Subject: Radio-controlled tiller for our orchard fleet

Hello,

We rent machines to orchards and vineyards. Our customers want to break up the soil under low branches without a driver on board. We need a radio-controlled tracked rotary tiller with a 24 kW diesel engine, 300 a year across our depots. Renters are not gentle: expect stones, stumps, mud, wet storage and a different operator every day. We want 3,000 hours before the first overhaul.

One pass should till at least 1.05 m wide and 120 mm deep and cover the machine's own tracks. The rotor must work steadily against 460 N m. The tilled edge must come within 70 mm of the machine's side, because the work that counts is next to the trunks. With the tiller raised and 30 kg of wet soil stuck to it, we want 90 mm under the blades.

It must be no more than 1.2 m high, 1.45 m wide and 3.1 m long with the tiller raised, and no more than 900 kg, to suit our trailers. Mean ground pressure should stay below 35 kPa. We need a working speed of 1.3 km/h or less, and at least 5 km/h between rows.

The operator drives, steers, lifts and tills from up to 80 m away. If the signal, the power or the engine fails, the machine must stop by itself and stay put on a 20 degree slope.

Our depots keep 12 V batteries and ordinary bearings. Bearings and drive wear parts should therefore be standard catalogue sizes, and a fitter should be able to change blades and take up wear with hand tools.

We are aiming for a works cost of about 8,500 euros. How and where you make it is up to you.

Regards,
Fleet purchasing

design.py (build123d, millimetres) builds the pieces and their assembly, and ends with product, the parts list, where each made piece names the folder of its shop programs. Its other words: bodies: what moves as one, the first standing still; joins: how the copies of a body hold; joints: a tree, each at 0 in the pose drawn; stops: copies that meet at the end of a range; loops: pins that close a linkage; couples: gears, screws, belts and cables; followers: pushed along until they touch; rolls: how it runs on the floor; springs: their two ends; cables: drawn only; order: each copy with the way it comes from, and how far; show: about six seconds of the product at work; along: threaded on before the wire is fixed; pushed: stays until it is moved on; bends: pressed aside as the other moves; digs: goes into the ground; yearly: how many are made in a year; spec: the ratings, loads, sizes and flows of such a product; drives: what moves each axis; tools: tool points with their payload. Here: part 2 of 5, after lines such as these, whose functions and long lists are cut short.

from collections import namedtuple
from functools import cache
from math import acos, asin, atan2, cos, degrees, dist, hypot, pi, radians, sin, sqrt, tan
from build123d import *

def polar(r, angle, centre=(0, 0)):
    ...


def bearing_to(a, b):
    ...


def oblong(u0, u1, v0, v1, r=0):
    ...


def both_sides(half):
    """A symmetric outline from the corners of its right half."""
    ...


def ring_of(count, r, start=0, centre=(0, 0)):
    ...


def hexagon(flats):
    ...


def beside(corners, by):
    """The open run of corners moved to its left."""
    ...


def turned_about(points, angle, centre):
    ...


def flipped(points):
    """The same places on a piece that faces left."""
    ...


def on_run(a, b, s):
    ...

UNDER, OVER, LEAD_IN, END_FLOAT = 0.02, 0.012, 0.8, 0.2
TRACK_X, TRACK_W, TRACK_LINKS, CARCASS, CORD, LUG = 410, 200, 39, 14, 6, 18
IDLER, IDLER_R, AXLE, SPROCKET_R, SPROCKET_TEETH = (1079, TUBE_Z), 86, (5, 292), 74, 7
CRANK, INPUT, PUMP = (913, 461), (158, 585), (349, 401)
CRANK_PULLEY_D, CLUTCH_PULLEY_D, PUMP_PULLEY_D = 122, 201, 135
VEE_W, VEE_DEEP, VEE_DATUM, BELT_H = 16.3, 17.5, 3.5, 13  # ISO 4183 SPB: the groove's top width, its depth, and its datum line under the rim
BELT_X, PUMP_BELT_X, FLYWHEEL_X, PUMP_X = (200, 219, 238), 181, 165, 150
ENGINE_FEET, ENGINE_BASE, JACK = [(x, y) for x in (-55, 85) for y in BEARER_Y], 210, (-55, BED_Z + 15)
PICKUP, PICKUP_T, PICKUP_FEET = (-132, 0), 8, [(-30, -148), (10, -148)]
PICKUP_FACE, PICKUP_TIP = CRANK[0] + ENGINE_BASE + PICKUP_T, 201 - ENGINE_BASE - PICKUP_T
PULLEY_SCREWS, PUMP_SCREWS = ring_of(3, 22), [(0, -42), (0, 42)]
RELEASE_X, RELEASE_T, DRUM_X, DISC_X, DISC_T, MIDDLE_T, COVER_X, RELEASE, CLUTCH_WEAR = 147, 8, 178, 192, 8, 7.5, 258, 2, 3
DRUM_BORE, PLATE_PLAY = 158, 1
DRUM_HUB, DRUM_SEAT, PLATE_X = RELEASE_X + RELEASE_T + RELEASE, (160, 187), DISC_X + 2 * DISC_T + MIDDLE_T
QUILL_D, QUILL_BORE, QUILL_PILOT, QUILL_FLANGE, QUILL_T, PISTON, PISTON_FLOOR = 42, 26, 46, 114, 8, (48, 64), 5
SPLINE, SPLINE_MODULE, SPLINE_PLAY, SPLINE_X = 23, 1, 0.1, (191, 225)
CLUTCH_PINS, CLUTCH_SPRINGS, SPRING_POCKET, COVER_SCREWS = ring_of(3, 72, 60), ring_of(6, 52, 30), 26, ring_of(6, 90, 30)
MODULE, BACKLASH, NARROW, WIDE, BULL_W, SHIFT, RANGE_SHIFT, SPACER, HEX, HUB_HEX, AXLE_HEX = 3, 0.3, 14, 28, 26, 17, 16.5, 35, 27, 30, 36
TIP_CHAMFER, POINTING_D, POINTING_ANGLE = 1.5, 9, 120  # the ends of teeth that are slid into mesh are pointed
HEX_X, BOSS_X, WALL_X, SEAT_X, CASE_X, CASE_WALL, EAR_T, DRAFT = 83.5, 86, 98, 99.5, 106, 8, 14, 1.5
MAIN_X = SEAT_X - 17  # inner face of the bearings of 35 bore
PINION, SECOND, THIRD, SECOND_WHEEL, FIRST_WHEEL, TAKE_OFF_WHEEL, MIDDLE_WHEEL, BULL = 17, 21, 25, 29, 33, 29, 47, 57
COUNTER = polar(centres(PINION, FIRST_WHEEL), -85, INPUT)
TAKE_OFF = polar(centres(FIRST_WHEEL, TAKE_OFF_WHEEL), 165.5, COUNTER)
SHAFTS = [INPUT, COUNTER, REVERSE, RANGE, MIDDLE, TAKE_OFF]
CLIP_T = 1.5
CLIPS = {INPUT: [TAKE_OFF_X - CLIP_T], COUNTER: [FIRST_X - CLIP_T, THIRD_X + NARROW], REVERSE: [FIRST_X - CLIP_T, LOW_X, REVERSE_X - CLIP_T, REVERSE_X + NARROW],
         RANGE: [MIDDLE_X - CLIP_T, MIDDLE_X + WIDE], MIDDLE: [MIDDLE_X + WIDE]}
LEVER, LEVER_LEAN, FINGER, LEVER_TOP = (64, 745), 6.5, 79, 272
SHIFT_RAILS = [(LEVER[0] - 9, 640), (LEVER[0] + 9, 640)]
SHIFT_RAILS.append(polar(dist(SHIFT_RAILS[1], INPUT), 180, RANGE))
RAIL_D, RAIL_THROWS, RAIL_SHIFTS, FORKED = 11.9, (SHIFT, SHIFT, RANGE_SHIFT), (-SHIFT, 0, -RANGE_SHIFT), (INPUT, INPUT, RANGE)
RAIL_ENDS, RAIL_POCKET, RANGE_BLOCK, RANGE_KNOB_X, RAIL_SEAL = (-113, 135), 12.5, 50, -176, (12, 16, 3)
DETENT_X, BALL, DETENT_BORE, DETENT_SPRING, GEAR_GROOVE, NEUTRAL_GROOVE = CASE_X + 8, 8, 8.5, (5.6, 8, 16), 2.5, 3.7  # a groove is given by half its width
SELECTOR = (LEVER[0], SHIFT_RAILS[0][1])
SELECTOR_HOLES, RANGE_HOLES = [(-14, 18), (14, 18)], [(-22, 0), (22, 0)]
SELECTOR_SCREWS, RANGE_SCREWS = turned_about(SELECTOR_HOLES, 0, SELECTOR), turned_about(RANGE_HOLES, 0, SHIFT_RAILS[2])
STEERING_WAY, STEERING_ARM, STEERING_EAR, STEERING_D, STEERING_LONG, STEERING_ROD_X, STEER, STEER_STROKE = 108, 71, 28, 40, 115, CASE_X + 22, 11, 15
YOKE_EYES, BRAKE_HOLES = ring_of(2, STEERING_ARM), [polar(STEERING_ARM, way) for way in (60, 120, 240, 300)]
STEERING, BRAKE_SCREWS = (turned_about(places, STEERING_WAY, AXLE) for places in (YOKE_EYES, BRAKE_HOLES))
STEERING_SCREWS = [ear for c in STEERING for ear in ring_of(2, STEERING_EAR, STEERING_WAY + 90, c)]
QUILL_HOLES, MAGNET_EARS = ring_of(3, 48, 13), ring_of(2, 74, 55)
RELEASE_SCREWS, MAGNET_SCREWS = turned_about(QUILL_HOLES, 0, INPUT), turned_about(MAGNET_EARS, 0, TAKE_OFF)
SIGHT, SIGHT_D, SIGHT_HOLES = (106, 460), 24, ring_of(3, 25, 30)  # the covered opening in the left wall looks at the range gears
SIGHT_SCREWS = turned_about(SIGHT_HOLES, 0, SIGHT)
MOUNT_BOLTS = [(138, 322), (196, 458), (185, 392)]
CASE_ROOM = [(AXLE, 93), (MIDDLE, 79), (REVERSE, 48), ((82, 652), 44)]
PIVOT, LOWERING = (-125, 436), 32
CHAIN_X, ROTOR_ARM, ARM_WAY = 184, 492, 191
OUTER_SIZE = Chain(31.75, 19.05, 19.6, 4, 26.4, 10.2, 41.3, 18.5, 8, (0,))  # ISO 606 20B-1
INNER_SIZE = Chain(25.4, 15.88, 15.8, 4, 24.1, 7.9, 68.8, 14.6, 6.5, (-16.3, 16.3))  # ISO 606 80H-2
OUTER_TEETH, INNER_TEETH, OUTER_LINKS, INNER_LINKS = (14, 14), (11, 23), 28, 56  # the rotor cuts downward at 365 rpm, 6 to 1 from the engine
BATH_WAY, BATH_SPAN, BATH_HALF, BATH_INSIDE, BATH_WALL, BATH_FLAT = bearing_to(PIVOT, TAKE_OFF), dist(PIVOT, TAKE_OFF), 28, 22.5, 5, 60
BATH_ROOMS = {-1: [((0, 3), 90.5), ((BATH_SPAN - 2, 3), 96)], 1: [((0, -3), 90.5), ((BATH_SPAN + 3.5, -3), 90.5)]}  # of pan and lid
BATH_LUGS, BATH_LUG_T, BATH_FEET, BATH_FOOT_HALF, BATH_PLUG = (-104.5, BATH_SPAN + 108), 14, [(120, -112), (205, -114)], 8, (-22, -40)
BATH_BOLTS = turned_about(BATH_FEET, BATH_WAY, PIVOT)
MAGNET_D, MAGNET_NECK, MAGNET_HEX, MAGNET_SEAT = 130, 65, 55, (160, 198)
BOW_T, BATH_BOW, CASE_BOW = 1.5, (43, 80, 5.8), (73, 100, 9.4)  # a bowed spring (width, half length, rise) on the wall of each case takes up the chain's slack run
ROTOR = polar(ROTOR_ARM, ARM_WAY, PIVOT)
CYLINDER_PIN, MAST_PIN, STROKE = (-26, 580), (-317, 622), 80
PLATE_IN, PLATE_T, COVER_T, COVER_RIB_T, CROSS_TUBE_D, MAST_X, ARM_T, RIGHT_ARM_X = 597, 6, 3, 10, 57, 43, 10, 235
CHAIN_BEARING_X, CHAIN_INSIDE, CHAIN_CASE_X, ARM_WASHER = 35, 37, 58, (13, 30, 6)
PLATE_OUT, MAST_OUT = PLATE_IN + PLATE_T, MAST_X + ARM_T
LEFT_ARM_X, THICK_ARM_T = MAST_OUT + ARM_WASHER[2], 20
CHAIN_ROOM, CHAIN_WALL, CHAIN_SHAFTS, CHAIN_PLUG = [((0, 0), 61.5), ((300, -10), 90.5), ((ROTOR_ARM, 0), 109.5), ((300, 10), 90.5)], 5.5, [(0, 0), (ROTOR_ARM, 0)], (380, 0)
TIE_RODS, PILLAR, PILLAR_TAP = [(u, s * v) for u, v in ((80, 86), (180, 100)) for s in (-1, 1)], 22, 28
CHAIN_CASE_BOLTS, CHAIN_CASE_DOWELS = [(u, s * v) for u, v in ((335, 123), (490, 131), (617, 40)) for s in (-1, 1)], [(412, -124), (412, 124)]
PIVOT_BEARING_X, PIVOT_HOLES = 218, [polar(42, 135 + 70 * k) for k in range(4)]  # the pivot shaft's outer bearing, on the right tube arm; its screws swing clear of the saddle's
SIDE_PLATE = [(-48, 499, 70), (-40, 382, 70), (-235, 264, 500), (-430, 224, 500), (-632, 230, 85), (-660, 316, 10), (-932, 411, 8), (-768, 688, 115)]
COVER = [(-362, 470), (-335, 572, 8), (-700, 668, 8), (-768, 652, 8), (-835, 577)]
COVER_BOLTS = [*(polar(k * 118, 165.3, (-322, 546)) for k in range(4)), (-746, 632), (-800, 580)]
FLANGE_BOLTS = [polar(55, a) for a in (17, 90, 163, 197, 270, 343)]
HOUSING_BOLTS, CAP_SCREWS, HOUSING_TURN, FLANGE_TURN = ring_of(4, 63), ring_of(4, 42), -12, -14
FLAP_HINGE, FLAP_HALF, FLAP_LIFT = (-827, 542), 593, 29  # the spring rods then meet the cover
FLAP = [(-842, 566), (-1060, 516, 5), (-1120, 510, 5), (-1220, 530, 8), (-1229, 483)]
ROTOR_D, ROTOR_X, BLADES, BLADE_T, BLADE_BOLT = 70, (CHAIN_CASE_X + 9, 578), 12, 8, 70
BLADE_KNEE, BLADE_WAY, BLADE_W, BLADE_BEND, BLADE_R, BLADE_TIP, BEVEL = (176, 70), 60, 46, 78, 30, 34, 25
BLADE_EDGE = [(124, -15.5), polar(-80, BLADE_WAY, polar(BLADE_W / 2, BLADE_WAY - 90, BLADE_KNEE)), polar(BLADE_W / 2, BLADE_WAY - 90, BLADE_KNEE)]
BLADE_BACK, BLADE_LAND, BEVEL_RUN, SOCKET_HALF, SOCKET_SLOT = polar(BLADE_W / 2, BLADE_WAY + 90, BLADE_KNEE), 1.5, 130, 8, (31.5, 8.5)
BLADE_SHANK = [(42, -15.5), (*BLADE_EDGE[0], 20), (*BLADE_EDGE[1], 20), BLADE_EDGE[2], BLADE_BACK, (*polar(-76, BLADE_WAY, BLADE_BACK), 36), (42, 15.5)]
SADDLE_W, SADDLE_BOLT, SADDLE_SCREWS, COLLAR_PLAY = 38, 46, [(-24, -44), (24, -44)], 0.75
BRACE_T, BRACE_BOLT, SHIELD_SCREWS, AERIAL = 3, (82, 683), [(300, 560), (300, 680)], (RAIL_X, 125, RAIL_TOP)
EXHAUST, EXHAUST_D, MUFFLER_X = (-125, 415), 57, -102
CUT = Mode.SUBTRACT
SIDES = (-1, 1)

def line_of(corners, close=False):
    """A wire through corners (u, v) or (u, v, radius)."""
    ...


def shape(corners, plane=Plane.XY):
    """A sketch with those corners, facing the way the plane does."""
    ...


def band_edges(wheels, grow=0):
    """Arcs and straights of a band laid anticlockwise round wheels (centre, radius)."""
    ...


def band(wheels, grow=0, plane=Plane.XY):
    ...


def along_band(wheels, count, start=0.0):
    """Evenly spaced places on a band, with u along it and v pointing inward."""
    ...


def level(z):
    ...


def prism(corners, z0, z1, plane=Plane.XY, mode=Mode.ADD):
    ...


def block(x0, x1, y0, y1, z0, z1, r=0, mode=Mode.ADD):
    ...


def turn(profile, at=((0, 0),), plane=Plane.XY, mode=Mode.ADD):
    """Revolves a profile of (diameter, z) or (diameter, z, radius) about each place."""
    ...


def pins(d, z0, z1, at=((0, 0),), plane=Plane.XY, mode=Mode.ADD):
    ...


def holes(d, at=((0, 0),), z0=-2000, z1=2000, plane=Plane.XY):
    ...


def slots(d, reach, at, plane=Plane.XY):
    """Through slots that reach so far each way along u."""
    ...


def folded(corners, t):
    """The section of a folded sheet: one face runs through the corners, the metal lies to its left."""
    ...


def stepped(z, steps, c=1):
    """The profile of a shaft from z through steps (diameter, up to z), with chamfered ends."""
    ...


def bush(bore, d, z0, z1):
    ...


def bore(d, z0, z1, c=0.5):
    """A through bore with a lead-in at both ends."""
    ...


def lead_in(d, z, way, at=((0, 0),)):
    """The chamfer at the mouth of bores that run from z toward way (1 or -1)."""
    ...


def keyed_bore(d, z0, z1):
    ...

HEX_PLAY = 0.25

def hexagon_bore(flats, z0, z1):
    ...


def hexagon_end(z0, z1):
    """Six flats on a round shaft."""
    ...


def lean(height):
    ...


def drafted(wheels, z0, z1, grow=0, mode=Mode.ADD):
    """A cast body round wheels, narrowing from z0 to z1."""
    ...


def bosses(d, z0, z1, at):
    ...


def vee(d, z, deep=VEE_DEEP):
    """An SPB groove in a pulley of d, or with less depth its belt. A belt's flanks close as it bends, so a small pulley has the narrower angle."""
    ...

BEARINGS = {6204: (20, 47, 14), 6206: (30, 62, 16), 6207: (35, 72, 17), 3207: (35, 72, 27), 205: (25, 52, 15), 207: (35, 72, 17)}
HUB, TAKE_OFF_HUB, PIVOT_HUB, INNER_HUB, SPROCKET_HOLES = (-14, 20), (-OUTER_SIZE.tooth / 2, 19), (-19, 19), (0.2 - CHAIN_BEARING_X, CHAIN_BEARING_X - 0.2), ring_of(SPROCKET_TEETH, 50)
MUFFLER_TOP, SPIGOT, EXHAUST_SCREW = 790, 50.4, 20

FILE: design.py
def make_throttle_rod():
    """Its eye sits on the pin of the governor's speed slide."""
    with BuildPart() as rod:
        pins(8, 4, 63, plane=Plane.YZ)
        pins(13, -4.5, 4.5)
        holes(6)
    return rod.part


def make_pickup_plate():
    """It passes under the starter and over the engine's earth cable."""
    with BuildPart() as plate:
        prism([(-40, -159), (24, -159), (24, -95), (-112, -95, 10), (-112, 22, 8), (-152, 22, 8), (-152, -125, 20), (-40, -125, 6)], -ENGINE_BASE - PICKUP_T, -ENGINE_BASE, Plane.XZ)
        holes(9, PICKUP_FEET, plane=Plane.XZ)
        holes(18, [PICKUP], plane=Plane.XZ)
    return plate.part


def make_speed_pickup():
    with BuildPart() as pickup:
        turn(stepped(PICKUP_TIP, [(18, 30), (14, 42)]))
    return pickup.part


def make_pickup_nut():
    with BuildPart() as nut:
        prism(hexagon(27), 0, 9)
        holes(18)
    return nut.part


EXHAUST_RISE, EXHAUST_R, EXHAUST_BEND, EXHAUST_LIP = 106, 60, 66, 10


def make_exhaust_elbow():
    with BuildPart() as elbow:
        with BuildLine(Plane.XZ):
            rise = Line((0, 0), (0, EXHAUST_RISE))
            bend = JernArc(rise @ 1, (0, 1), EXHAUST_R, -EXHAUST_BEND)
            Line(bend @ 1, bend @ 1 + (bend % 1) * EXHAUST_LIP)
        with BuildSketch():
            Circle(EXHAUST_D / 2)
            Circle(EXHAUST_D / 2 - 3, mode=CUT)
        sweep()
        holes(6.5, [(0, EXHAUST_SCREW)], 0, EXHAUST_D, Plane.XZ)
    return elbow.part


# ---------------------------------------------------------------- belts and main clutch
def make_crank_pulley():
    d, face = CRANK_PULLEY_D, BELT_X[-1] + 12
    with BuildPart() as pulley:
        turn([(20, FLYWHEEL_X), (d, FLYWHEEL_X), *(c for z in (PUMP_BELT_X, *BELT_X) for c in vee(d, z)), (d, face - 1), (d - 2, face), (74, face), (72, face - 1), (72, FLYWHEEL_X + 22), (20, FLYWHEEL_X + 22)])
        holes(11, PULLEY_SCREWS)
    return pulley.part


def make_pump_pulley():
    d, z0, z1, hub = PUMP_PULLEY_D, PUMP_BELT_X - 12, PUMP_BELT_X + 10.3, PUMP_BELT_X + 8
    with BuildPart() as pulley:
        turn([(0, z0), (d, z0), *vee(d, PUMP_BELT_X), (d, z1), (d - 16, z1), (d - 22, hub), (0, hub)])
        keyed_bore(18, z0, hub)
    return pulley.part


@cache
def make_belt(centre, d):
    # Its section is drawn all round as it lies in the crank pulley; on the larger drum its flanks open
    path = Wire(band_edges([(CRANK, CRANK_PULLEY_D / 2), (centre, d / 2)]))
    start, way = path @ 0, path % 0
    out = (start - Vector(min((CRANK, centre), key=lambda c: dist(c, (start.X, start.Y))))).normalized()
    with BuildPart() as belt:
        sweep(shape([((a - CRANK_PULLEY_D) / 2, b) for a, b in vee(CRANK_PULLEY_D, 0, BELT_H)], Plane(start, x_dir=out, z_dir=way)), path)
    return belt.part


def make_clutch_quill():
    """Piloted in the gear case; it holds the input shaft's seal, and carries the release cylinder and the drum's bearing."""
    rear, clip = CASE_X - 5, DRUM_SEAT[1]
    with BuildPart() as quill:
        turn(stepped(rear, [(QUILL_PILOT - 0.04, CASE_X), (QUILL_FLANGE, CASE_X + QUILL_T), (QUILL_D - 0.1, DRUM_SEAT[0]), (35 + OVER, clip), (33, clip + CLIP_T + 0.1), (34.9, DISC_X - 0.5)], 0.5))
        holes(QUILL_BORE)
        holes(40, z1=rear + 7)
        lead_in(40, rear, 1)
        holes(9, flipped(QUILL_HOLES))
    return quill.part


def make_clutch_drum():
    """Its hub stops the release plate; its bearing takes that thrust against a shoulder, and passes it to a circlip on the quill."""
    d, seat, floor = CLUTCH_PULLEY_D, 72 - UNDER, DRUM_SEAT[0]
    with BuildPart() as drum:
        turn([(64, DRUM_HUB), (90, DRUM_HUB), (90, DRUM_X), (d - 2, DRUM_X), (d, DRUM_X + 1), *(c for z in BELT_X for c in vee(d, z)), (d, COVER_X), (DRUM_BORE, COVER_X), (DRUM_BORE, DISC_X),
              (73, DISC_X), (seat, DISC_X - 0.5), (seat, floor), (64, floor)])
        holes(10.5, CLUTCH_PINS)
        holes(6, COVER_SCREWS, COVER_X - 9, COVER_X)
        holes(5, COVER_SCREWS, COVER_X - 11, COVER_X)
    return drum.part


def clutch_cover_casting(stock=0):
    with BuildPart() as cover:
        turn([(0, -stock), (214, -stock), (213, 15, 3), (200, 15, 2), (198, 9), (152, 9), (150, 12), (142, 12), (140, 9), (62, 9, 3), (58, 23, 5), (34, 25, 3), (30, 42, 11), (0, 42)])
        for way in range(30, 360, 60):
            add(Rot(0, 0, way) * Solid.make_loft([Plane.YZ.offset(r) * line_of(both_sides([(half, 8), (2, top)]), True) for r, half, top in ((14, 7, 30), (84, 3.5, 13))], True))
        bosses(16, 8, 13, COVER_SCREWS)
    return cover.part


def make_clutch_cover():
    with BuildPart() as cover:
        add(clutch_cover_casting())
        holes(47 - UNDER, z1=14)
        holes(34, z1=16)
        holes(SPRING_POCKET, CLUTCH_SPRINGS, z1=3)
        holes(6.6, COVER_SCREWS)
    return cover.part


@cache
def make_friction_disc():
    hub = 2 * DISC_T - 2
    with BuildPart() as disc:
        turn([(0, 1), (90, 1), (90, 0), (132, 0), (132, DISC_T), (90, DISC_T), (90, DISC_T - 1), (40, DISC_T - 1), (40, hub), (0, hub)])
        extrude(teeth_of(SPLINE, SPLINE_MODULE, -SPLINE_PLAY, 1.2, 1), hub, mode=CUT)
    return disc.part


def make_middle_plate(stock=0):
    with BuildPart() as plate:
        turn(bush(50, DRUM_BORE - PLATE_PLAY, -stock, MIDDLE_T + stock))
        for way in range(60, 360, 120):
            slots(10.6, 6, [(78, 0)], Plane.XY.rotated((0, 0, way)))
    return plate.part


@cache
def make_release_sleeve():
    with BuildPart() as sleeve:
        turn(bush(6.4, 10, RELEASE_X + RELEASE_T, PLATE_X))
    return sleeve.part


def make_pressure_plate():
    with BuildPart() as plate:
        turn(bush(50, DRUM_BORE - PLATE_PLAY, 0, 10))
        holes(6.6, CLUTCH_PINS)
        holes(SPRING_POCKET, CLUTCH_SPRINGS, 7, 10)
    return plate.part


@cache
def make_clutch_spring():
    with BuildPart() as spring:
        turn(bush(18, 25, 0, COVER_X - PLATE_X - 4))
    return spring.part


def make_release_plate():
    with BuildPart() as plate:
        extrude(band([(c, 14) for c in CLUTCH_PINS]), RELEASE_T)
        holes(QUILL_D + 3)
        holes(6, CLUTCH_PINS)
    return plate.part


def make_release_cylinder():
    """Its piston follows the release plate back as the discs wear."""
    with BuildPart() as cylinder:
        extrude(band([(c, 9) for c in QUILL_HOLES]), -8)
        pins(76, -24, 0)
        holes(QUILL_D)
        turn(bush(PISTON[0] - 0.2, PISTON[1] + 0.2, -24, -PISTON_FLOOR), mode=CUT)
        holes(9, QUILL_HOLES)
    return cylinder.part


# ---------------------------------------------------------------- gearbox
def teeth_of(count, module=MODULE, backlash=BACKLASH, addendum=1, dedendum=1.25):
    """An involute wheel of 20 degrees, with a tooth on its x axis."""
    r = module * count / 2
    base, root, tip = r * cos(radians(20)), r - dedendum * module, r + addendum * module
    roll = lambda at: tan(acos(min(base / at, 1))) - acos(min(base / at, 1))
    half = lambda at: degrees(pi / 2 / count - backlash / 2 / r + roll(r) - roll(at))
    low, edges = max(base, root), []
    for k in range(count):
        way = 360 * k / count
        for s in SIDES:
            edges.append(Edge.make_spline([Vector(polar(at, way + s * half(at))) for at in (low + (tip - low) * f for f in (0, 0.15, 0.4, 0.7, 1))]))
            if low > root:
                edges.append(Edge.make_line(polar(root, way + s * half(root)), polar(low, way + s * half(low))))
        edges.append(Edge.make_three_point_arc(*(polar(tip, way + s * half(tip)) for s in (-1, 0, 1))))
        edges.append(Edge.make_three_point_arc(*(polar(root, way + a) for a in (half(root), 180 / count, 360 / count - half(root)))))
    face = Face(Wire(edges))
    return face if face.normal_at().Z > 0 else -face


RANGE_HUB = ((43, -11), (43, -6), (35.6, -6), (35.6, 0))


def gear_blank(count, width, flats=HEX, hub=()):
    """The turned profile of a gear, with a lead-in at both ends of its bore."""
    tip, hole, back, c = MODULE * (count + 2), flats + HEX_PLAY - 0.1, hub[0][1] if hub else 0, TIP_CHAMFER
    return [(hole, back + 1), (hole + 2, back), *hub, (tip - 2 * c, 0), (tip, c), (tip, width - c), (tip - 2 * c, width), (hole + 2, width), (hole, width - 1)]


def tooth_gaps(count):
    return ring_of(count, MODULE * count / 2 + 1, 180 / count)


POINTING_DEEP = POINTING_D / 2 / tan(radians(POINTING_ANGLE / 2))


@cache
def make_gear(count, width, flats=HEX, hub=()):
    """The narrow gears are the ones that are slid into mesh."""
    with BuildPart() as gear:
        turn(gear_blank(count, width, flats, hub))
        extrude(teeth_of(count, addendum=1.1), 2 * width, both=True, mode=Mode.INTERSECT)
        hexagon_bore(flats, -width, width)
        if width == NARROW:
            for face, floor in ((0, POINTING_DEEP), (width, width - POINTING_DEEP)):
                turn([(0, face), (POINTING_D, face), (0, floor)], tooth_gaps(count), mode=CUT)
    return gear.part


LOOSE_BUSH, BUSH_OVER, BUSH_PLAY = (27, 34, 25), 0.04, 0.09  # pressed in, the bush keeps 0.05 of its play


def make_loose_gear():
    """It runs free on the counter shaft, and turns the take-off the way the engine turns."""
    with BuildPart() as gear:
        extrude(teeth_of(FIRST_WHEEL), WIDE)
        bore(LOOSE_BUSH[1], 0, WIDE)
    return gear.part


def make_gear_bush():
    with BuildPart() as sleeve:
        turn(stepped(0, [(LOOSE_BUSH[1] + BUSH_OVER, LOOSE_BUSH[2])], 0.5))
        bore(LOOSE_BUSH[0], 0, LOOSE_BUSH[2])
    return sleeve.part


DOG_R, DOG_LONG = 29, 45
DOGS, DOWEL_HOLE, BULL_HOLES = ring_of(3, DOG_R), 11.97, ring_of(6, 56, 30)


def make_bull_gear():
    with BuildPart() as gear:
        extrude(teeth_of(BULL), BULL_W)
        holes(30)
        holes(DOWEL_HOLE, DOGS)
        holes(24, BULL_HOLES)
    return gear.part


@cache
def make_gear_spacer():
    with BuildPart() as spacer:
        turn(bush(32, 38, 0, SPACER))
    return spacer.part


def gear_shaft_blank(centre):
    """Hexagon bar with a journal at each end. The input shaft runs on through the quill into the clutch; the counter shaft has a journal for the loose gear."""
    seat, end, hexagon_to = 25 + OVER, SEAT_X - 0.5, HEX_X - LOOSE_BUSH[2] - 0.5 if centre == COUNTER else HEX_X
    clutch = [(20 + OVER, 1 - COVER_X), (20.2, -SPLINE_X[1]), (24.9, -SPLINE_X[0]), (20.2, 14 - SPLINE_X[0]), (24.96, -SEAT_X - 1)]
    with BuildPart() as shaft:
        if centre == INPUT:
            turn(stepped(-COVER_X - 14, [*clutch, (seat, end)]))
        else:
            turn(stepped(-end, [(seat, end)]))
        prism(hexagon(HEX), -HEX_X, hexagon_to)
        if centre == COUNTER:
            pins(LOOSE_BUSH[0] - BUSH_PLAY, hexagon_to, HEX_X)
        for x in CLIPS[centre]:
            turn(bush(28.6, 40, x - 0.05, x + CLIP_T + 0.05), mode=CUT)  # DIN 471 30
    return shaft.part


def make_gear_shaft(centre):
    with BuildPart() as shaft:
        add(gear_shaft_blank(centre))
        if centre == INPUT:
            gaps = shape(hexagon(2 * HEX)) - teeth_of(SPLINE, SPLINE_MODULE, SPLINE_PLAY)
            extrude(level(-SPLINE_X[1]) * gaps, SPLINE_X[1] - SPLINE_X[0], mode=CUT)
    return shaft.part


TAKE_OFF_CLIP, TAKE_OFF_CLIP_T = MAIN_X - WIDE - 1.75, 1.75


def takeoff_shaft_blank():
    clip = MAGNET_SEAT[1]
    with BuildPart() as shaft:
        turn(stepped(0.5 - SEAT_X, [(25 + OVER, 0), (35 + OVER, SEAT_X + 0.5), (34.94, clip), (28.6, clip + CLIP_T + 0.1), (29.9, clip + 5)]))
        prism(hexagon(AXLE_HEX), -HEX_X, MAIN_X)
        turn(bush(37.5, 50, TAKE_OFF_CLIP - 0.05, TAKE_OFF_CLIP + TAKE_OFF_CLIP_T + 0.05), mode=CUT)  # DIN 471 40
    return shaft.part


def make_takeoff_shaft():
    """It runs right through the tooth clutch, which sits on its end hexagon between shoulder and circlip."""
    with BuildPart() as shaft:
        add(takeoff_shaft_blank())
        hexagon_end(*MAGNET_SEAT)
    return shaft.part


def tapped_end(z):
    turn([(0, z), (12, z), (12, z - 22), (10.2, z - 22), (10.2, z - 27), (0, z - 30)], mode=CUT)


def sprocket_seat(z, hub):
    """Hexagon and tapped end for a hub whose teeth lie at z."""
    hexagon_end(z + hub[0], z + hub[1])
    tapped_end(z + hub[1] - 0.5)


def half_shaft_blank():
    with BuildPart() as shaft:
        turn(stepped(0.2, [(29.94, BULL_W / 2 + 0.2), (35 + OVER, CASE_X + 2), (34.97, TRACK_X + HUB[1] - 0.5)]))
        prism(hexagon(AXLE_HEX), BULL_W / 2 + 0.2, MAIN_X)
    return shaft.part


@cache
def make_half_shaft():
    with BuildPart() as shaft:
        add(half_shaft_blank())
        sprocket_seat(TRACK_X, HUB)
    return shaft.part


CONE_X, CONE_D, CONE_SLOPE, GROOVE_X = 45, 122, 2 * tan(radians(12)), 27
NOTCH_W, NOTCH_DEEP, NOTCH_SWEEP = 13, 10, 36


def notch(way):
    """A curved slot whose ends fit a dog; it is long, so that the dog finds it at speed."""
    path = Edge.make_three_point_arc(*(polar(DOG_R, way + s * NOTCH_SWEEP / 2) for s in (-1, 0, 1)))
    face = Face(path.offset_2d(NOTCH_W / 2))
    return level(BULL_W / 2 + 0.5) * (face if face.normal_at().Z > 0 else -face)


@cache
def make_steering_sleeve():
    """Oil holds its hardened notches on the bull gear's dogs; drawn outward by the springs it lets them go, and then its cone brakes."""
    face = BULL_W / 2 + 0.5
    with BuildPart() as sleeve:
        turn([(0, face), (66, face), (66, face + NOTCH_DEEP), (70, face + NOTCH_DEEP), (70, GROOVE_X), (54, GROOVE_X), (54, GROOVE_X + 12.4), (70, GROOVE_X + 12.4), (70, CONE_X),
              (CONE_D, CONE_X), (CONE_D - 21 * CONE_SLOPE, CONE_X + 21), (0, CONE_X + 21)])
        hexagon_bore(AXLE_HEX, 0, 80)
        for way in range(0, 360, 120):
            extrude(notch(way), NOTCH_DEEP, mode=CUT)
    return sleeve.part


@cache
def make_brake_ring():
    mouth = CONE_X + STEER
    with BuildPart() as ring:
        turn([(CONE_D, mouth), (164, mouth), (164, BOSS_X), (CONE_D - (BOSS_X - mouth) * CONE_SLOPE, BOSS_X)])
        holes(8, BRAKE_HOLES)
        holes(13, YOKE_EYES)
    return ring.part


@cache
def make_steering_yoke():
    """Two cylinders pull it, one at each eye, so that nothing cocks."""
    throat, end = 27.5, STEERING_ARM + 12
    with BuildPart() as yoke:
        prism(both_sides([(38, -20, 4), (50, -12, 4), (end, -12, 10), (end, 12, 10), (32, throat + 34, 20)]), 0, 12)
        slots(2 * throat, 15, [(15, 0)], Plane.XY.rotated((0, 0, -90)))
        holes(8.5, YOKE_EYES)
    return yoke.part


@cache
def make_steering_cylinder():
    with BuildPart() as cylinder:
        extrude(band([((-STEERING_EAR, 0), 8), ((0, -1), STEERING_D / 2), ((STEERING_EAR, 0), 8), ((0, 1), STEERING_D / 2)]), 10)
        turn(stepped(0, [(STEERING_D, STEERING_LONG)]))
        holes(12.1, z1=STEERING_ROD_X + STEER_STROKE - CASE_X)
        holes(9, ring_of(2, STEERING_EAR))
    return cylinder.part


@cache
def make_steering_rod():
    with BuildPart() as rod:
        turn(stepped(0, [(12, STEERING_ROD_X - GROOVE_X - 12.2)], 0.3))
        holes(8, z1=16)
    return rod.part


@cache
def make_shift_fork(rail):
    """A fork about its gear's shaft, with the eye on its x axis. The long one swells where the second rail passes through it."""
    arm = dist(SHIFT_RAILS[rail], INPUT)
    swell = [(arm - 15, 21, 15), (arm - 55, 11, 20)] if rail == 0 else []
    half = [(arm + 11, 11, 10.5), *swell, (32, 11, 8), (15, 21, 8), polar(24, 76), polar(17.5, 70)]
    with BuildPart() as fork:
        prism([*half, *((c[0], -c[1], *c[2:]) for c in half[::-1])], 0, 5)
        holes(36.2)
        holes(12.2, [(arm, 0)])
        if swell:
            holes(14, [polar(dist(SHIFT_RAILS[1], INPUT), bearing_to(INPUT, SHIFT_RAILS[1]) - bearing_to(INPUT, SHIFT_RAILS[0]))])
    return fork.part


RAIL_STOPS = (RANGE_SHIFT - BOSS_X, BOSS_X - RANGE_SHIFT - 1.1)


def detent_groove(x, half):
    deep = 0.6 * half
    turn([(RAIL_D + 1, x - half - 0.5), (RAIL_D - 2 * deep, x - half + deep), (RAIL_D - 2 * deep, x + half - deep), (RAIL_D + 1, x + half + 0.5)], mode=CUT)


def ball_seat(half):
    """How far from the rail's axis a ball lies in a groove: on its flanks, or on the edges of a narrow one."""
    r = BALL / 2
    return RAIL_D / 2 + (r * sqrt(2) - half if half * sqrt(2) > r else sqrt(r * r - half * half))


@cache
def make_shift_rail():
    with BuildPart() as rail:
        turn(stepped(RAIL_ENDS[0], [(RAIL_D, RAIL_ENDS[1])], 0.5))
        for k in (-1, 0, 1):
            detent_groove(DETENT_X + k * SHIFT, GEAR_GROOVE if k else NEUTRAL_GROOVE)
    return rail.part


def make_range_rail():
    """Its knob is on the left, away from the tiller's drive; its grooves stay behind the seals."""
    with BuildPart() as rail:
        turn(stepped(RANGE_KNOB_X - 15, [(8, RANGE_KNOB_X - 3), (6, RANGE_KNOB_X), (RAIL_D, CASE_X + RANGE_SHIFT + 2.5)]))
        for k in (-1, 0, 1):
            detent_groove(k * RANGE_SHIFT - DETENT_X, GEAR_GROOVE)
        for x in RAIL_STOPS:
            turn(bush(9, 13, x - 0.025, x + 1.125), mode=CUT)  # DIN 6799 9
    return rail.part


RAIL_PLACES, SELECTOR_EDGE, RANGE_EDGE, DETENT_TAP = [(y - SELECTOR[0], 0) for y, _ in SHIFT_RAILS[:2]], (-47, 47, -12, 26), (-29, 29, -12, 38), 15
SELECTOR_DEEP, CAP_DEEP = RAIL_ENDS[1] + SHIFT - CASE_X, SHIFT - RAIL_ENDS[0] - CASE_X
SELECTOR_HIGH, CAP_HIGH = SELECTOR_DEEP + 3, CAP_DEEP + 4


def make_selector_block():
    """It closes the right ends of the main rails and stops them; its cross hole holds their detents and the interlock, whose ball is dropped in from above."""
    across, (left, right, _, top) = DETENT_X - CASE_X, SELECTOR_EDGE
    with BuildPart() as body:
        block(*SELECTOR_EDGE, 0, SELECTOR_HIGH)
        holes(RAIL_POCKET, RAIL_PLACES, 0, SELECTOR_DEEP)
        holes(DETENT_BORE, [(0, across)], plane=Plane.YZ)
        for z0, z1 in ((left, left + DETENT_TAP), (right - DETENT_TAP, right)):
            holes(10, [(0, across)], z0, z1, Plane.YZ)
        holes(DETENT_BORE, [(0, across)], -top, -2, Plane.XZ)
        holes(10, [(0, across)], -top, -5, Plane.XZ)
        holes(6.6, SELECTOR_HOLES)
        holes(11, SELECTOR_HOLES, CAP_HIGH)
    return body.part


def make_rail_cap():
    """It closes the left ends of the main rails and stops them."""
    with BuildPart() as cap:
        block(-21, 21, *SELECTOR_EDGE[2:], -CAP_HIGH, 0)
        holes(RAIL_POCKET, RAIL_PLACES, -CAP_DEEP, 0)
        holes(6.6, SELECTOR_HOLES)
    return cap.part

def make_range_block():
    """It holds the range rail's detent and its left seal."""
    across, top = [(0, CASE_X - DETENT_X)], RANGE_EDGE[3]
    with BuildPart() as body:
        block(*RANGE_EDGE, -RANGE_BLOCK, 0)
        holes(RAIL_POCKET)
        holes(RAIL_SEAL[1], z1=RAIL_SEAL[2] + 1 - RANGE_BLOCK)
        lead_in(RAIL_SEAL[1], -RANGE_BLOCK, 1)
        holes(DETENT_BORE, across, -top, 0, Plane.XZ)
        holes(10, across, -top, DETENT_TAP - top, Plane.XZ)
        holes(6.6, RANGE_HOLES)
    return body.part


@cache
def make_shift_gate():
    with BuildPart() as gate:
        prism(both_sides([(9, 5.95), (9, 13), (15, 14), (15, 38, 1), (7, 38, 1), (7, 18, 1)]), -4, 4)
    return gate.part


def make_gear_lever():
    with BuildPart() as lever:
        turn(stepped(-FINGER - 3, [(6, 3 - FINGER), (4.6, 5 - FINGER), (8, -60), (12, 0), (14, 40), (18, LEVER_TOP - 17), (6, LEVER_TOP - 14), (8, LEVER_TOP - 2)]))
        Sphere(15)
    return lever.part


def make_lever_ball():
    with BuildPart() as ball:
        Sphere(6.5)
        split(bisect_by=level(5), keep=Keep.BOTTOM)
        holes(6, z0=-4)
    return ball.part


@cache
def make_knob():
    with BuildPart() as knob:
        with Locations((0, 0, 16)):
            Sphere(17.5)
        split(bisect_by=Plane.XY)
        holes(8, z1=18)
    return knob.part


def make_lever_boot():
    """About the lever's ball; its neck is stretched 6% over the lever, its skirt bonded to the turret of the case."""
    neck = Plane(Rot(-LEVER_LEAN, 0, 0) * Pos(0, 0, 62))
    with BuildPart() as boot:
        for wall, mode in ((0, Mode.ADD), (2, CUT)):
            rims = [level(4 - wall) * Wire([Edge.make_ellipse(34 - wall, 21 - wall)]), neck.offset(-wall) * Wire([Edge.make_ellipse(12.1 - wall, 12 - wall)])]
            add(Solid.make_loft(rims, True), mode=mode)
        holes(17, z0=-5, z1=5, plane=neck)
        turn([(0, -39), (46 - 2 * lean(39), -39), (46, 0), (46 - 2 * lean(39), 39), (0, 39)], plane=Plane.YZ, mode=CUT)
    return boot.part


CASE_EARS = [tuple(place.position)[:2] for place in along_band([(c, r + CASE_WALL + 9) for c, r in CASE_ROOM], 24, 0.7)]
CASE_BOLTS = [c for c in CASE_EARS[::2] if dist(c, PIVOT) > 110 and dist(c, CYLINDER_PIN) > 42 and dist(c, LEVER) > 72]
CASE_DOWELS = [CASE_EARS[1], CASE_EARS[13]]
DOWEL_SLOT = [(on_run(*CASE_DOWELS[::-1], s * 0.5), 4.01) for s in SIDES]  # the right half takes the upper dowel in a slot that points at the lower one
# The lift cylinder's lug stands on a flange that takes in the screws beside it; three ribs behind the wall lead its pull into the side walls
LUG_BOLTS, LUG_T, LUG_RUN_OUT, LUG_RIB_T, LUG_RIB_REACH = CASE_BOLTS[-2:], 12, 45, 8, 37
LUG_WAY, LUG_SPAN = bearing_to(*LUG_BOLTS), dist(*LUG_BOLTS)
LUG_FLANGE = [(CYLINDER_PIN, 18), *((c, 11) for c in turned_about([(u, 22) for u in (LUG_SPAN + LUG_RUN_OUT, -LUG_RUN_OUT)], LUG_WAY, LUG_BOLTS[0]))]
LUG_RIBS = [[(c, LUG_RIB_T / 2) for c in turned_about([(u, 0), (u, LUG_RIB_REACH)], LUG_WAY, LUG_BOLTS[0])] for u in (0, LUG_SPAN / 2, LUG_SPAN)]
OIL_PLUG, BREATHER = (20, 508), (145, 640)  # the level on the left, up to the bush of the loose gear, which carries oil to the take-off's teeth; the filler on the right
DRAIN_X, DRAIN_Z = 30, AXLE[1] - 110
CASE_PADS = [(68, SHAFTS[:-1]), (88, [TAKE_OFF]), (186, [AXLE]), (26, SHIFT_RAILS + MOUNT_BOLTS)]
LEVER_WAYS = [(oblong(LEVER[0] - half, LEVER[0] + half, LEVER[1] + z0, LEVER[1] + z1, 6.5), deep) for half, z0, z1, deep in ((12.5, -75, -6, 15.1), (14, -75, -14, 34), (11, 5, 35, 19))]


def case_studs(s):
    """Tapped holes that have a boss behind the wall, by their thread."""
    return {6: SELECTOR_SCREWS + RANGE_SCREWS + SIGHT_SCREWS, 8: [*RELEASE_SCREWS, BRACE_BOLT]} if s < 0 else {6: SELECTOR_SCREWS + MAGNET_SCREWS, 8: [BRACE_BOLT], 10: BATH_BOLTS}


def case_holes(s):
    """Holes through a half's wall: diameter, places, and whether they are tapped."""
    return [(12, SHIFT_RAILS, False), (13, STEERING, False), (9, BRAKE_SCREWS, False), (12, MOUNT_BOLTS, True), (16, [OIL_PLUG if s < 0 else BREATHER], True),
            *[(SIGHT_D, [SIGHT], False)] * (s < 0), *((d, at + STEERING_SCREWS * (d == 8), True) for d, at in case_studs(s).items())]


def case_seats(s):
    """Bearing seats of a half: diameter, places and floor."""
    rollers = [(52, SHAFTS)] if s < 0 else [(52, SHAFTS[:-1]), (72, [TAKE_OFF])]
    return [*((d, at, SEAT_X + END_FLOAT) for d, at in rollers), (72, [AXLE], SEAT_X)]


def case_openings(s):
    """Bores through the wall, for the seals and the quill's pilot."""
    return [(62, [AXLE]), (QUILL_PILOT, [INPUT])] if s < 0 else [(62, [AXLE, TAKE_OFF])]


@cache
def gear_case_casting(s, stock=0):
    """One half of the case, open toward the middle; s is its side."""
    joint, pad = -s * stock, s * (BOSS_X - stock)
    with BuildPart() as case:
        drafted(CASE_ROOM, joint, s * (CASE_X + stock), CASE_WALL)
        bosses(24, joint, s * EAR_T, CASE_BOLTS + CASE_DOWELS)
        drafted([((AXLE[0] + e * 8, DRAIN_Z + 10), 10) for e in SIDES], joint, s * (DRAIN_X + 18))
        drafted([(CYLINDER_PIN, 21), ((40, CYLINDER_PIN[1]), 34)], joint, s * LUG_T)
        drafted(LUG_FLANGE, joint, s * LUG_T)
        drafted([((LEVER[0], 670), 30), (LEVER, 23)], joint, s * 39)
        with BuildPart(mode=CUT):
            drafted(CASE_ROOM, joint, s * WALL_X)
            for rib in LUG_RIBS:
                drafted(rib, s * (WALL_X + 1), joint, mode=CUT)
        for d, at in CASE_PADS:
            bosses(d, s * (WALL_X + 1), pad, at)
        bosses(20, s * (WALL_X + 1), s * (WALL_X - 6), sum(case_studs(s).values(), []))
    return case.part


def make_gear_case(s):
    with BuildPart() as case:
        add(gear_case_casting(s))
        for d, at, floor in case_seats(s):
            holes(d - UNDER, at, 0, s * floor)
            lead_in(d, s * BOSS_X, s, at)
        holes(40, SHAFTS, 0, s * (SEAT_X + 1))
        for d, at in case_openings(s):
            lead_in(d, s * CASE_X, -s, at)
        if s > 0:
            holes(RAIL_SEAL[1], SHIFT_RAILS[2:], CASE_X - RAIL_SEAL[2] - 1)
            lead_in(RAIL_SEAL[1], CASE_X, -1, SHIFT_RAILS[2:])
            holes(16, [(AXLE[0], DRAIN_X)], -DRAIN_Z - 25, 5 - DRAIN_Z, Plane.XZ)
            extrude(band(DOWEL_SLOT), EAR_T, mode=CUT)
        holes(30.2, [LEVER], 0, s * 15.1)
        for outline, deep in LEVER_WAYS:
            prism(outline, 0, s * deep, mode=CUT)
        for d, at, *_ in (*case_openings(s), *case_holes(s)):
            holes(d, at, s * BOSS_X, s * CASE_X)
        for d, at in ((8, CASE_DOWELS), (8 if s < 0 else 9, CASE_BOLTS), (20, [CYLINDER_PIN])):
            holes(d, at)
    return case.part


def sight_cover_casting(stock=0):
    with BuildPart() as cover:
        turn([(0, -3 - stock), (64.6, -3 - stock), (64, 9, 1.5), (57, 9, 1), (56, 6), (20, 6, 1), (18, 15, 5), (0, 15)])
        for way in range(0, 360, 60):
            add(Rot(0, 0, way) * Solid.make_loft([Plane.YZ.offset(r) * line_of(both_sides([(half, 5), (1.5, top)]), True) for r, half, top in ((6, 3.5, 13), (29.5, 2.5, 8))], True))
        bosses(12, 5, 10, flipped(SIGHT_HOLES))
    return cover.part


def make_sight_cover():
    with BuildPart() as cover:
        add(sight_cover_casting())
        turn([(SIGHT_D - 1.2, -3), (70, -3), (70, 0), (SIGHT_D - 0.2, 0), (SIGHT_D - 0.2, -2.5)], mode=CUT)
        holes(6.6, flipped(SIGHT_HOLES))
    return cover.part


@cache
def make_detent_spring():
    with BuildPart() as spring:
        turn(bush(*DETENT_SPRING[:2], 0, DETENT_SPRING[2]))
    return spring.part


def make_breather():
    with BuildPart() as plug:
        prism(hexagon(22), 0, 7)
        turn(stepped(-10, [(16, 0), (14, 12), (22, 26)]))
    return plug.part


def make_magnet_coil():
    with BuildPart() as coil:
        pins(MAGNET_D, 0, 15.5)
        for ear in MAGNET_EARS:
            extrude(band([((0, 0), 16), (ear, 8)]), 8)
        holes(64)
        holes(6.6, MAGNET_EARS)
    return coil.part


def make_magnet_clutch():
    """The driving hub and, on its own bearings round it, the driven one, which carries the chain wheel."""
    shoulder, clip = CHAIN_X - TAKE_OFF_HUB[1], CHAIN_X - TAKE_OFF_HUB[0]
    with BuildPart() as clutch:
        turn(stepped(CASE_X + 16, [(MAGNET_D, 136), (MAGNET_D - 8, 138), (MAGNET_D, CHAIN_X - BATH_HALF - 7), (MAGNET_NECK, shoulder), (52, clip + 2.1), (54.9, MAGNET_SEAT[1])]))
        prism(turned_about(hexagon(MAGNET_HEX), OUTER_TURN - TURN[TAKE_OFF], (0, 0)), shoulder, clip)
        holes(35, z1=MAGNET_SEAT[0])
        hexagon_bore(HUB_HEX, *MAGNET_SEAT)
    return clutch.part


# ---------------------------------------------------------------- tiller drive
def pitch_radius(size, count):
    return size.pitch / 2 / sin(pi / count)


def rollers_of(size, shafts, teeth, links, start=0):
    """Where the rollers of a chain lie."""
    wheels = list(zip(shafts, teeth))
    rollers = [tuple(place.position)[:2] for place in along_band([(c, count * size.pitch / 2 / pi) for c, count in wheels], links, start)]
    for c, count in wheels:
        r = pitch_radius(size, count)
        rollers = [polar(r, bearing_to(c, p), c) if dist(c, p) < r else p for p in rollers]
    return rollers


def seated(rollers, centre, other):
    """The turn at which a chain wheel takes its chain's rollers."""
    return bearing_to(centre, max(rollers, key=lambda p: dist(p, other)))


# The outer chain is laid so that both wheels of the pivot shaft have a roller on a corner of their hexagons
INNER_CHAIN, OUTER_DRIVE = rollers_of(INNER_SIZE, (PIVOT, ROTOR), INNER_TEETH, INNER_LINKS), (OUTER_SIZE, (TAKE_OFF, PIVOT), OUTER_TEETH, OUTER_LINKS)
OUTER_CHAIN = rollers_of(*OUTER_DRIVE, (seated(INNER_CHAIN, PIVOT, ROTOR) - seated(rollers_of(*OUTER_DRIVE), PIVOT, TAKE_OFF)) * OUTER_TEETH[1] / 360)


def make_chain(size, rollers):
    half, links = size.inside / 2, zip(rollers, rollers[1:] + rollers[:1])
    steps = [step for row in size.rows for step in ((size.pin, row - half), (size.roller, row + half))]
    with BuildPart() as chain:
        add([Solid.extrude(band([(c, size.high / 2 - k % 2) for c in link], 0, level(row + s * (half + size.plate * (k % 2)))), (0, 0, s * size.plate))
             for k, link in enumerate(links) for row in size.rows for s in SIDES])
        turn(stepped(-size.long / 2, [*steps, (size.pin, size.long / 2)]), rollers)
    return chain.part


WHEEL_COLLAR = 70  # stiffens the large wheel's hub, and ends short of the bearings' outer rings


def make_chain_wheel(size, count, flats, hub):
    """It has a rim for each row of its chain; the shroud between two rims clears the plates."""
    r, seat, half = pitch_radius(size, count), size.roller / 2 + 0.55, size.tooth / 2
    shroud = round(2 * r - size.high - 6)
    with BuildPart() as wheel:
        for row in size.rows:
            pins(2 * (r + size.tip), row - half, row + half)
        for k in range(count):
            extrude(band([(polar(r + 0.35, 360 * k / count), seat), (polar(r + 14, 360 * k / count), seat + 7)]), size.long / 2, both=True, mode=CUT)
        if len(size.rows) > 1:
            pins(shroud, *size.rows)
            if shroud > WHEEL_COLLAR:
                pins(WHEEL_COLLAR, hub[0] + 2, hub[1] - 2)
        turn(stepped(hub[0], [(max(54, flats + 16), hub[1])], 3))
        hexagon_bore(flats, *hub)
    return wheel.part


def pivot_shaft_blank():
    clip = PIVOT_BEARING_X + BEARINGS[6206][2]
    with BuildPart() as shaft:
        turn(stepped(-CHAIN_BEARING_X - 16, [(35 + OVER, CHAIN_CASE_X + 2), (34.97, CHAIN_X + PIVOT_HUB[1]), (29, CHAIN_X + PIVOT_HUB[1] + 3), (30 + OVER, clip), (28.6, clip + CLIP_T + 0.1), (29.9, clip + 5)]))
        prism(hexagon(AXLE_HEX), -CHAIN_BEARING_X, CHAIN_BEARING_X)
    return shaft.part


def make_pivot_shaft():
    with BuildPart() as shaft:
        add(pivot_shaft_blank())
        hexagon_end(*(CHAIN_X + z for z in PIVOT_HUB))
    return shaft.part


def make_pivot_spacer():
    with BuildPart() as spacer:
        pins(38, CHAIN_X + PIVOT_HUB[1], PIVOT_BEARING_X)
        bore(30.2, CHAIN_X + PIVOT_HUB[1], PIVOT_BEARING_X)
    return spacer.part


def make_pivot_housing():
    """Its bearing floats in it; the shaft centres it before its screws are drawn up."""
    with BuildPart() as housing:
        turn(bush(55, 102, PIVOT_BEARING_X - 3, RIGHT_ARM_X))
        holes(62 + UNDER, z0=PIVOT_BEARING_X - 0.5)
        lead_in(62, RIGHT_ARM_X, -1)
        holes(8, PIVOT_HOLES)
    return housing.part


def bow_line(size):
    _, half, rise = size
    return [(-half, 0), (0, rise, 200), (half, 0)]


@cache
def make_chain_bow(size):
    with BuildPart() as bow:
        prism(folded(bow_line(size), BOW_T), -size[0] / 2, size[0] / 2)
    return bow.part


def on_wall(room, straight, along, grow=0):
    """A place on one of a room's straight walls, with u along it and v pointing inward."""
    wall = band_edges(room, grow)[2 * straight + 1]
    return Location(wall.position_at(along / wall.length), (0, 0, bearing_to(tuple(wall @ 0), tuple(wall @ 1))))


BOW_SEATS = on_wall(BATH_ROOMS[-1], 0, 135), on_wall(CHAIN_ROOM, 3, 100, -lean(CASE_BOW[0] / 2))


def bow_ribs(size, seat, z0, z1):
    """The two ribs between which a bow lies."""
    for s in SIDES:
        prism([(s * (size[1] + u), v) for u, v in ((0.5, -2), (0.5, 3), (4, 3), (9, -2))], z0, z1, Plane(seat))


def bath_shafts(s):
    """Where the shafts pass the bath's left (-1) and right (1) wall, and the holes for them."""
    return [(39, (0, 0)), (MAGNET_NECK + 4, (BATH_SPAN, 0))] if s < 0 else [(42, (0, 0))]


def bath_casting(s, stock=0):
    """The pan (-1) or the lid (1), open toward v = 0."""
    joint, deep = -s * stock, 130
    flanks = [(joint, BATH_HALF + 1.25 * stock), (s * BATH_FLAT, BATH_HALF + 0.5 * stock), (s * BATH_FLAT, BATH_HALF - 0.4), (s * deep, BATH_HALF - 0.4 - lean(deep - BATH_FLAT))]
    with BuildPart() as half:
        extrude(band(BATH_ROOMS[s], BATH_WALL), 2 * BATH_HALF, both=True)
        prism([*flanks, *flipped(flanks)[::-1]], -200, 400, Plane.YZ, Mode.INTERSECT)
        for u, e in zip(BATH_LUGS, SIDES):
            lug = [((u, 0), 11), ((u - 13 * e, 0), 16)]
            add(Solid.make_loft([band(lug, -lean(v - joint), Plane.XZ.offset(-v)).outer_wire() for v in (joint, s * BATH_LUG_T)], True))
        if s < 0:
            web = [(-BATH_FLAT, BATH_FOOT_HALF + 1 + lean(deep - BATH_FLAT)), (-deep, BATH_FOOT_HALF + 1)]
            web = Solid.extrude(shape([*web, *flipped(web)[::-1]], Plane.YZ), (400, 0, 0))
            add([web & Solid.extrude(band([((u, v), 13), ((u, v + 28), 16)], 0, level(-20)), (0, 0, 40)) for u, v in BATH_FEET])
        extrude(band(BATH_ROOMS[s]), BATH_INSIDE, both=True, mode=CUT)
        if s < 0:
            bow_ribs(BATH_BOW, BOW_SEATS[0], -BATH_INSIDE - 1, BATH_INSIDE + 1)
    return half.part


def make_chain_bath(s):
    with BuildPart() as half:
        add(bath_casting(s))
        holes(8 if s < 0 else 9, [(u, 0) for u in BATH_LUGS], plane=Plane.XZ)
        for e in SIDES:
            for d, c in bath_shafts(e):
                holes(d, [c], 0, e * BATH_HALF)
            if s < 0:
                holes(28, BATH_FEET, e * BATH_FOOT_HALF, e * BATH_HALF)
        if s < 0:
            holes(12, BATH_FEET)
            holes(12, [BATH_PLUG], -BATH_HALF, 0)
    return half.part


@cache
def make_bath_spacer():
    with BuildPart() as spacer:
        turn(bush(12, 20, 0, CHAIN_X - BATH_FOOT_HALF - CASE_X))
    return spacer.part


ROTOR_SEAT = (CHAIN_CASE_X + 2, CHAIN_CASE_X + 67)


def rotor_shaft_blank():
    with BuildPart() as shaft:
        turn(stepped(-ROTOR_SEAT[1], [(35 + OVER, ROTOR_SEAT[1])], 3))
        prism(hexagon(AXLE_HEX), -CHAIN_BEARING_X, CHAIN_BEARING_X)
    return shaft.part


def make_rotor_shaft():
    with BuildPart() as shaft:
        add(rotor_shaft_blank())
        for s in SIDES:
            hexagon_end(*sorted(s * z for z in ROTOR_SEAT))
    return shaft.part


def chain_case_casting(stock=0):
    with BuildPart() as case:
        drafted(CHAIN_ROOM, -stock, MAST_X, CHAIN_WALL)
        for u, v in CHAIN_CASE_BOLTS + CHAIN_CASE_DOWELS:
            drafted([((u, v), 12), (on_run((u, v), (min(u, ROTOR_ARM), 0), 18), 15)], -stock, 10)
        for u, v in TIE_RODS:
            drafted([((u, v), 15), ((u, 0.75 * v), 17)], -stock, CHAIN_CASE_X + stock if stock else MAST_X)  # cast as high as the bosses, these are its feet while it is bored
        bosses(88, MAST_X - 1, CHAIN_CASE_X + stock, CHAIN_SHAFTS)
        bosses(32, MAST_X - 1, CHAIN_CASE_X + stock, [CHAIN_PLUG])
        drafted(CHAIN_ROOM, -stock, CHAIN_INSIDE, mode=CUT)
        for seat in (BOW_SEATS[1], Rot(180, 0, 0) * BOW_SEATS[1] * Pos(0, 0, -CHAIN_INSIDE - 3)):  # one casting serves both sides
            bow_ribs(CASE_BOW, seat, 2, CHAIN_INSIDE + 1)
    return case.part


@cache
def make_chain_case():
    with BuildPart() as case:
        add(chain_case_casting())
        holes(72 - UNDER, CHAIN_SHAFTS, 0, CHAIN_BEARING_X + 17)
        holes(62, CHAIN_SHAFTS)
        lead_in(72, CHAIN_INSIDE, 1, CHAIN_SHAFTS)
        lead_in(62, CHAIN_CASE_X, -1, CHAIN_SHAFTS)
        holes(12.5, TIE_RODS)
        holes(8.5, CHAIN_CASE_BOLTS)
        holes(8, CHAIN_CASE_DOWELS)
        holes(16, [CHAIN_PLUG])
    return case.part


SHOE_T = 6


@cache
def make_case_shoe():
    """A pair of these guards the chain case's belly, and splits the ridge that the blades leave under it."""
    with BuildPart() as shoe:
        prism([(315, 111), (ROTOR_ARM, 119), (ROTOR_ARM, 20), (642, 20, 8), (642, 156, 70), (315, 135, 8)], 0, SHOE_T)
        holes(239, CHAIN_SHAFTS[1:])
        holes(9, CHAIN_CASE_BOLTS[1::2])
    return shoe.part


def on_arm(u, v):
    """A place given along and across the chain case."""
    return polar(v, ARM_WAY + 90, polar(u, ARM_WAY, PIVOT))


@cache
def make_mast_plate():
    y, z = MAST_PIN
    with BuildPart() as plate:
        prism([(*on_arm(63, 104), 14), (*on_arm(63, -104), 14), (y + 40, z - 105, 40), (y + 24, z + 28, 24), (y - 58, z + 28, 24), (y - 58, z - 110, 40), (*on_arm(198, 118), 14)], 0, ARM_T)
        holes(12.5, [on_arm(*c) for c in TIE_RODS])
        holes(20.2, [MAST_PIN])
    return plate.part


def arm_plate(t):
    extrude(band([((0, 0), 54), *((TIE_RODS[k], 18) for k in (0, 2, 3, 1))]), t)
    holes(CROSS_TUBE_D + 0.4)
    holes(12.5, TIE_RODS)
    holes(90, [(128, 0)])


def make_tube_arm():
    """The right one stands next to its tube's bearing, and carries the pivot shaft's."""
    with BuildPart() as arm:
        arm_plate(ARM_T)
        holes(9, PIVOT_HOLES)
    return arm.part


def make_thick_tube_arm():
    """The left one stands far from its tube's bearing, so the tube bends it across its thickness."""
    with BuildPart() as arm:
        arm_plate(THICK_ARM_T)
    return arm.part


@cache
def make_arm_spacer():
    """A hexagon pillar, tapped at both ends."""
    long = RIGHT_ARM_X - MAST_OUT
    with BuildPart() as spacer:
        prism(hexagon(PILLAR), 0, long)
        for d, deep in ((12, PILLAR_TAP), (10.2, PILLAR_TAP + 5)):
            holes(d, z1=deep)
            holes(d, z0=long - deep)
    return spacer.part


# ---------------------------------------------------------------- tiller
def make_cross_tube(start):
    with BuildPart() as tube:
        turn(bush(CROSS_TUBE_D - 10, CROSS_TUBE_D, 0, PLATE_IN - start - 4))
    return tube.part


@cache
def make_tube_collar():
    with BuildPart() as collar:
        turn(bush(CROSS_TUBE_D + 0.4, 74, 0, 6))
    return collar.part


@cache
def make_tube_flange():
    with BuildPart() as flange:
        turn(bush(CROSS_TUBE_D + 0.4, 140, 0, 10))
        holes(11, FLANGE_BOLTS)
    return flange.part


@cache
def make_pivot_saddle():
    with BuildPart() as saddle:
        prism(both_sides([(42, -60, 6), (60, -36, 6), (60, 0)]), 0, SADDLE_W)
        holes(CROSS_TUBE_D + 0.4)
        holes(12, SADDLE_SCREWS)
        for d, deep in ((12, 22), (10.2, 27)):
            holes(d, [(s * SADDLE_BOLT, SADDLE_W / 2) for s in SIDES], 0, deep, Plane.XZ)
    return saddle.part


@cache
def make_pivot_cap():
    with BuildPart() as cap:
        prism(both_sides([(60, 0), (60, 26, 3), (32, 26, 9), (18, 40, 20)]), 0, SADDLE_W)
        holes(CROSS_TUBE_D + 0.4)
        holes(13, [(s * SADDLE_BOLT, SADDLE_W / 2) for s in SIDES], plane=Plane.XZ)
        holes(6, [(0, SADDLE_W / 2)], plane=Plane.XZ)
    return cap.part


@cache
def make_grease_nipple():
    with BuildPart() as nipple:
        prism(hexagon(8), 0, 4)
        turn([(0, -6), (6, -6), (6, 4), (4, 7), (6.5, 10), (3, 13), (0, 13)])
    return nipple.part


@cache
def make_side_plate():
    with BuildPart() as plate:
        prism(SIDE_PLATE, 0, PLATE_T)
        holes(11, COVER_BOLTS + turned_about(FLANGE_BOLTS, FLANGE_TURN, PIVOT) + [(-797, 452), (-862, 416)])
        holes(11, turned_about(HOUSING_BOLTS, HOUSING_TURN, ROTOR))
        holes(64.4, [ROTOR])
        holes(12.2, [FLAP_HINGE])
    return plate.part


def make_tiller_cover():
    with BuildPart() as cover:
        prism(folded(COVER, COVER_T), -PLATE_IN, PLATE_IN)
        for deep, x0, x1 in ((52, -MAST_OUT - 2, MAST_OUT + 2), (12, PLATE_IN - COVER_RIB_T - 1, PLATE_IN), (12, -PLATE_IN, COVER_RIB_T + 1 - PLATE_IN)):
            prism(turned_about([(-40, -30), (deep, -30), (deep, 150), (-40, 150)], bearing_to(*COVER[1:3]), COVER[1]), x0, x1, mode=CUT)
    return cover.part


@cache
def make_cover_rib():
    under = beside(COVER, COVER_T)
    with BuildPart() as rib:
        prism([(*on_run(under[1], under[2], -36), 6), *under[2:4], on_run(under[4], under[3], 16), (-798, 560, 6), (-738, 610, 40), (-690, 622, 40), (-309, 524, 6)], 0, COVER_RIB_T)
        holes(10, COVER_BOLTS)
    return rib.part


@cache
def make_bearing_housing():
    with BuildPart() as housing:
        with BuildSketch():
            Circle(52)
            for way in (0, 90):
                SlotCenterToCenter(2 * HOUSING_BOLTS[0][0], 28, rotation=way)
            offset(amount=9)
            offset(amount=-9)
        extrude(amount=10)
        turn([(0, -5), (63, -5), (64, -4.5), (64, 0), (100, 0), (100, 21), (0, 21)])
        turn([(0, -5), (52, -5), (52, 5), (62 - UNDER, 5), (62 - UNDER, 20.5), (63, 21), (0, 21)], mode=CUT)
        holes(11, HOUSING_BOLTS)
        holes(6, CAP_SCREWS)
    return housing.part


@cache
def make_bearing_cap():
    with BuildPart() as cap:
        turn([(0, 8), (54, 8), (54, 0), (98, 0), (98, 5), (70, 5), (70, 13), (66, 15), (0, 15)])
        holes(6.6, CAP_SCREWS)
    return cap.part


@cache
def make_rotor_tube():
    with BuildPart() as tube:
        turn(bush(ROTOR_D - 10, ROTOR_D, *ROTOR_X))
    return tube.part


@cache
def make_rotor_hub():
    with BuildPart() as hub:
        turn(stepped(ROTOR_SEAT[0], [(ROTOR_D, ROTOR_X[0]), (ROTOR_D - 10.3, ROTOR_SEAT[1] + 2)]))
        hexagon_bore(HUB_HEX, ROTOR_SEAT[0], ROTOR_SEAT[1] + 2)
    return hub.part


@cache
def make_rotor_stub():
    with BuildPart() as stub:
        turn(stepped(-25, [(ROTOR_D - 10.3, 0), (ROTOR_D, 8), (40, PLATE_OUT + 5 - ROTOR_X[1]), (30 + OVER, PLATE_OUT + 23 - ROTOR_X[1])]))
    return stub.part


@cache
def make_guard_disc():
    with BuildPart() as disc:
        turn(bush(ROTOR_D + 0.4, 190, 0, 4))
        holes(12, ring_of(4, 78))
    return disc.part


@cache
def make_blade_socket():
    with BuildPart() as socket:
        block(26, 92, -20, 20, -SOCKET_HALF, SOCKET_HALF)
        block(26, 92, *(s * size / 2 for size in SOCKET_SLOT for s in SIDES), mode=CUT)
        holes(ROTOR_D + 0.2)
        holes(10.5, [(BLADE_BOLT, 0)])
    return socket.part


@cache
def make_blade(hand):
    """A sickle whose tip is bent to one hand; the leading edge is bevelled on the other, right out to the tip."""
    t, along, out = BLADE_T / 2, Vector(*polar(1, BLADE_WAY)), Vector(0, 0, hand)
    knee = Plane(Vector(BLADE_EDGE[2]), x_dir=(*polar(1, BLADE_WAY + 90), 0), z_dir=along)
    land, run = hand * (t - BLADE_LAND), (BLADE_T - BLADE_LAND) / tan(radians(BEVEL))
    section = shape([(0, hand * t), (0, land), (run, -hand * t), (BLADE_W, -hand * t), (BLADE_W, hand * t)], knee)
    bend = Axis(Vector(BLADE_KNEE) + out * (BLADE_R + t), along.cross(out))
    with BuildPart() as blade:
        prism(BLADE_SHANK, -t, t)
        prism([(-run, 2 * land + hand * t), (run, -hand * t), (-run, -hand * t)], -BEVEL_RUN, 0, knee, CUT)
        add(Solid.revolve(section, BLADE_BEND, bend))
        extrude(section.rotate(bend, BLADE_BEND), BLADE_TIP)
        holes(10.5, [(BLADE_BOLT, 0)])
    return blade.part


def make_flap():
    with BuildPart() as flap:
        prism(folded(FLAP, COVER_T), -FLAP_HALF, FLAP_HALF)
    return flap.part
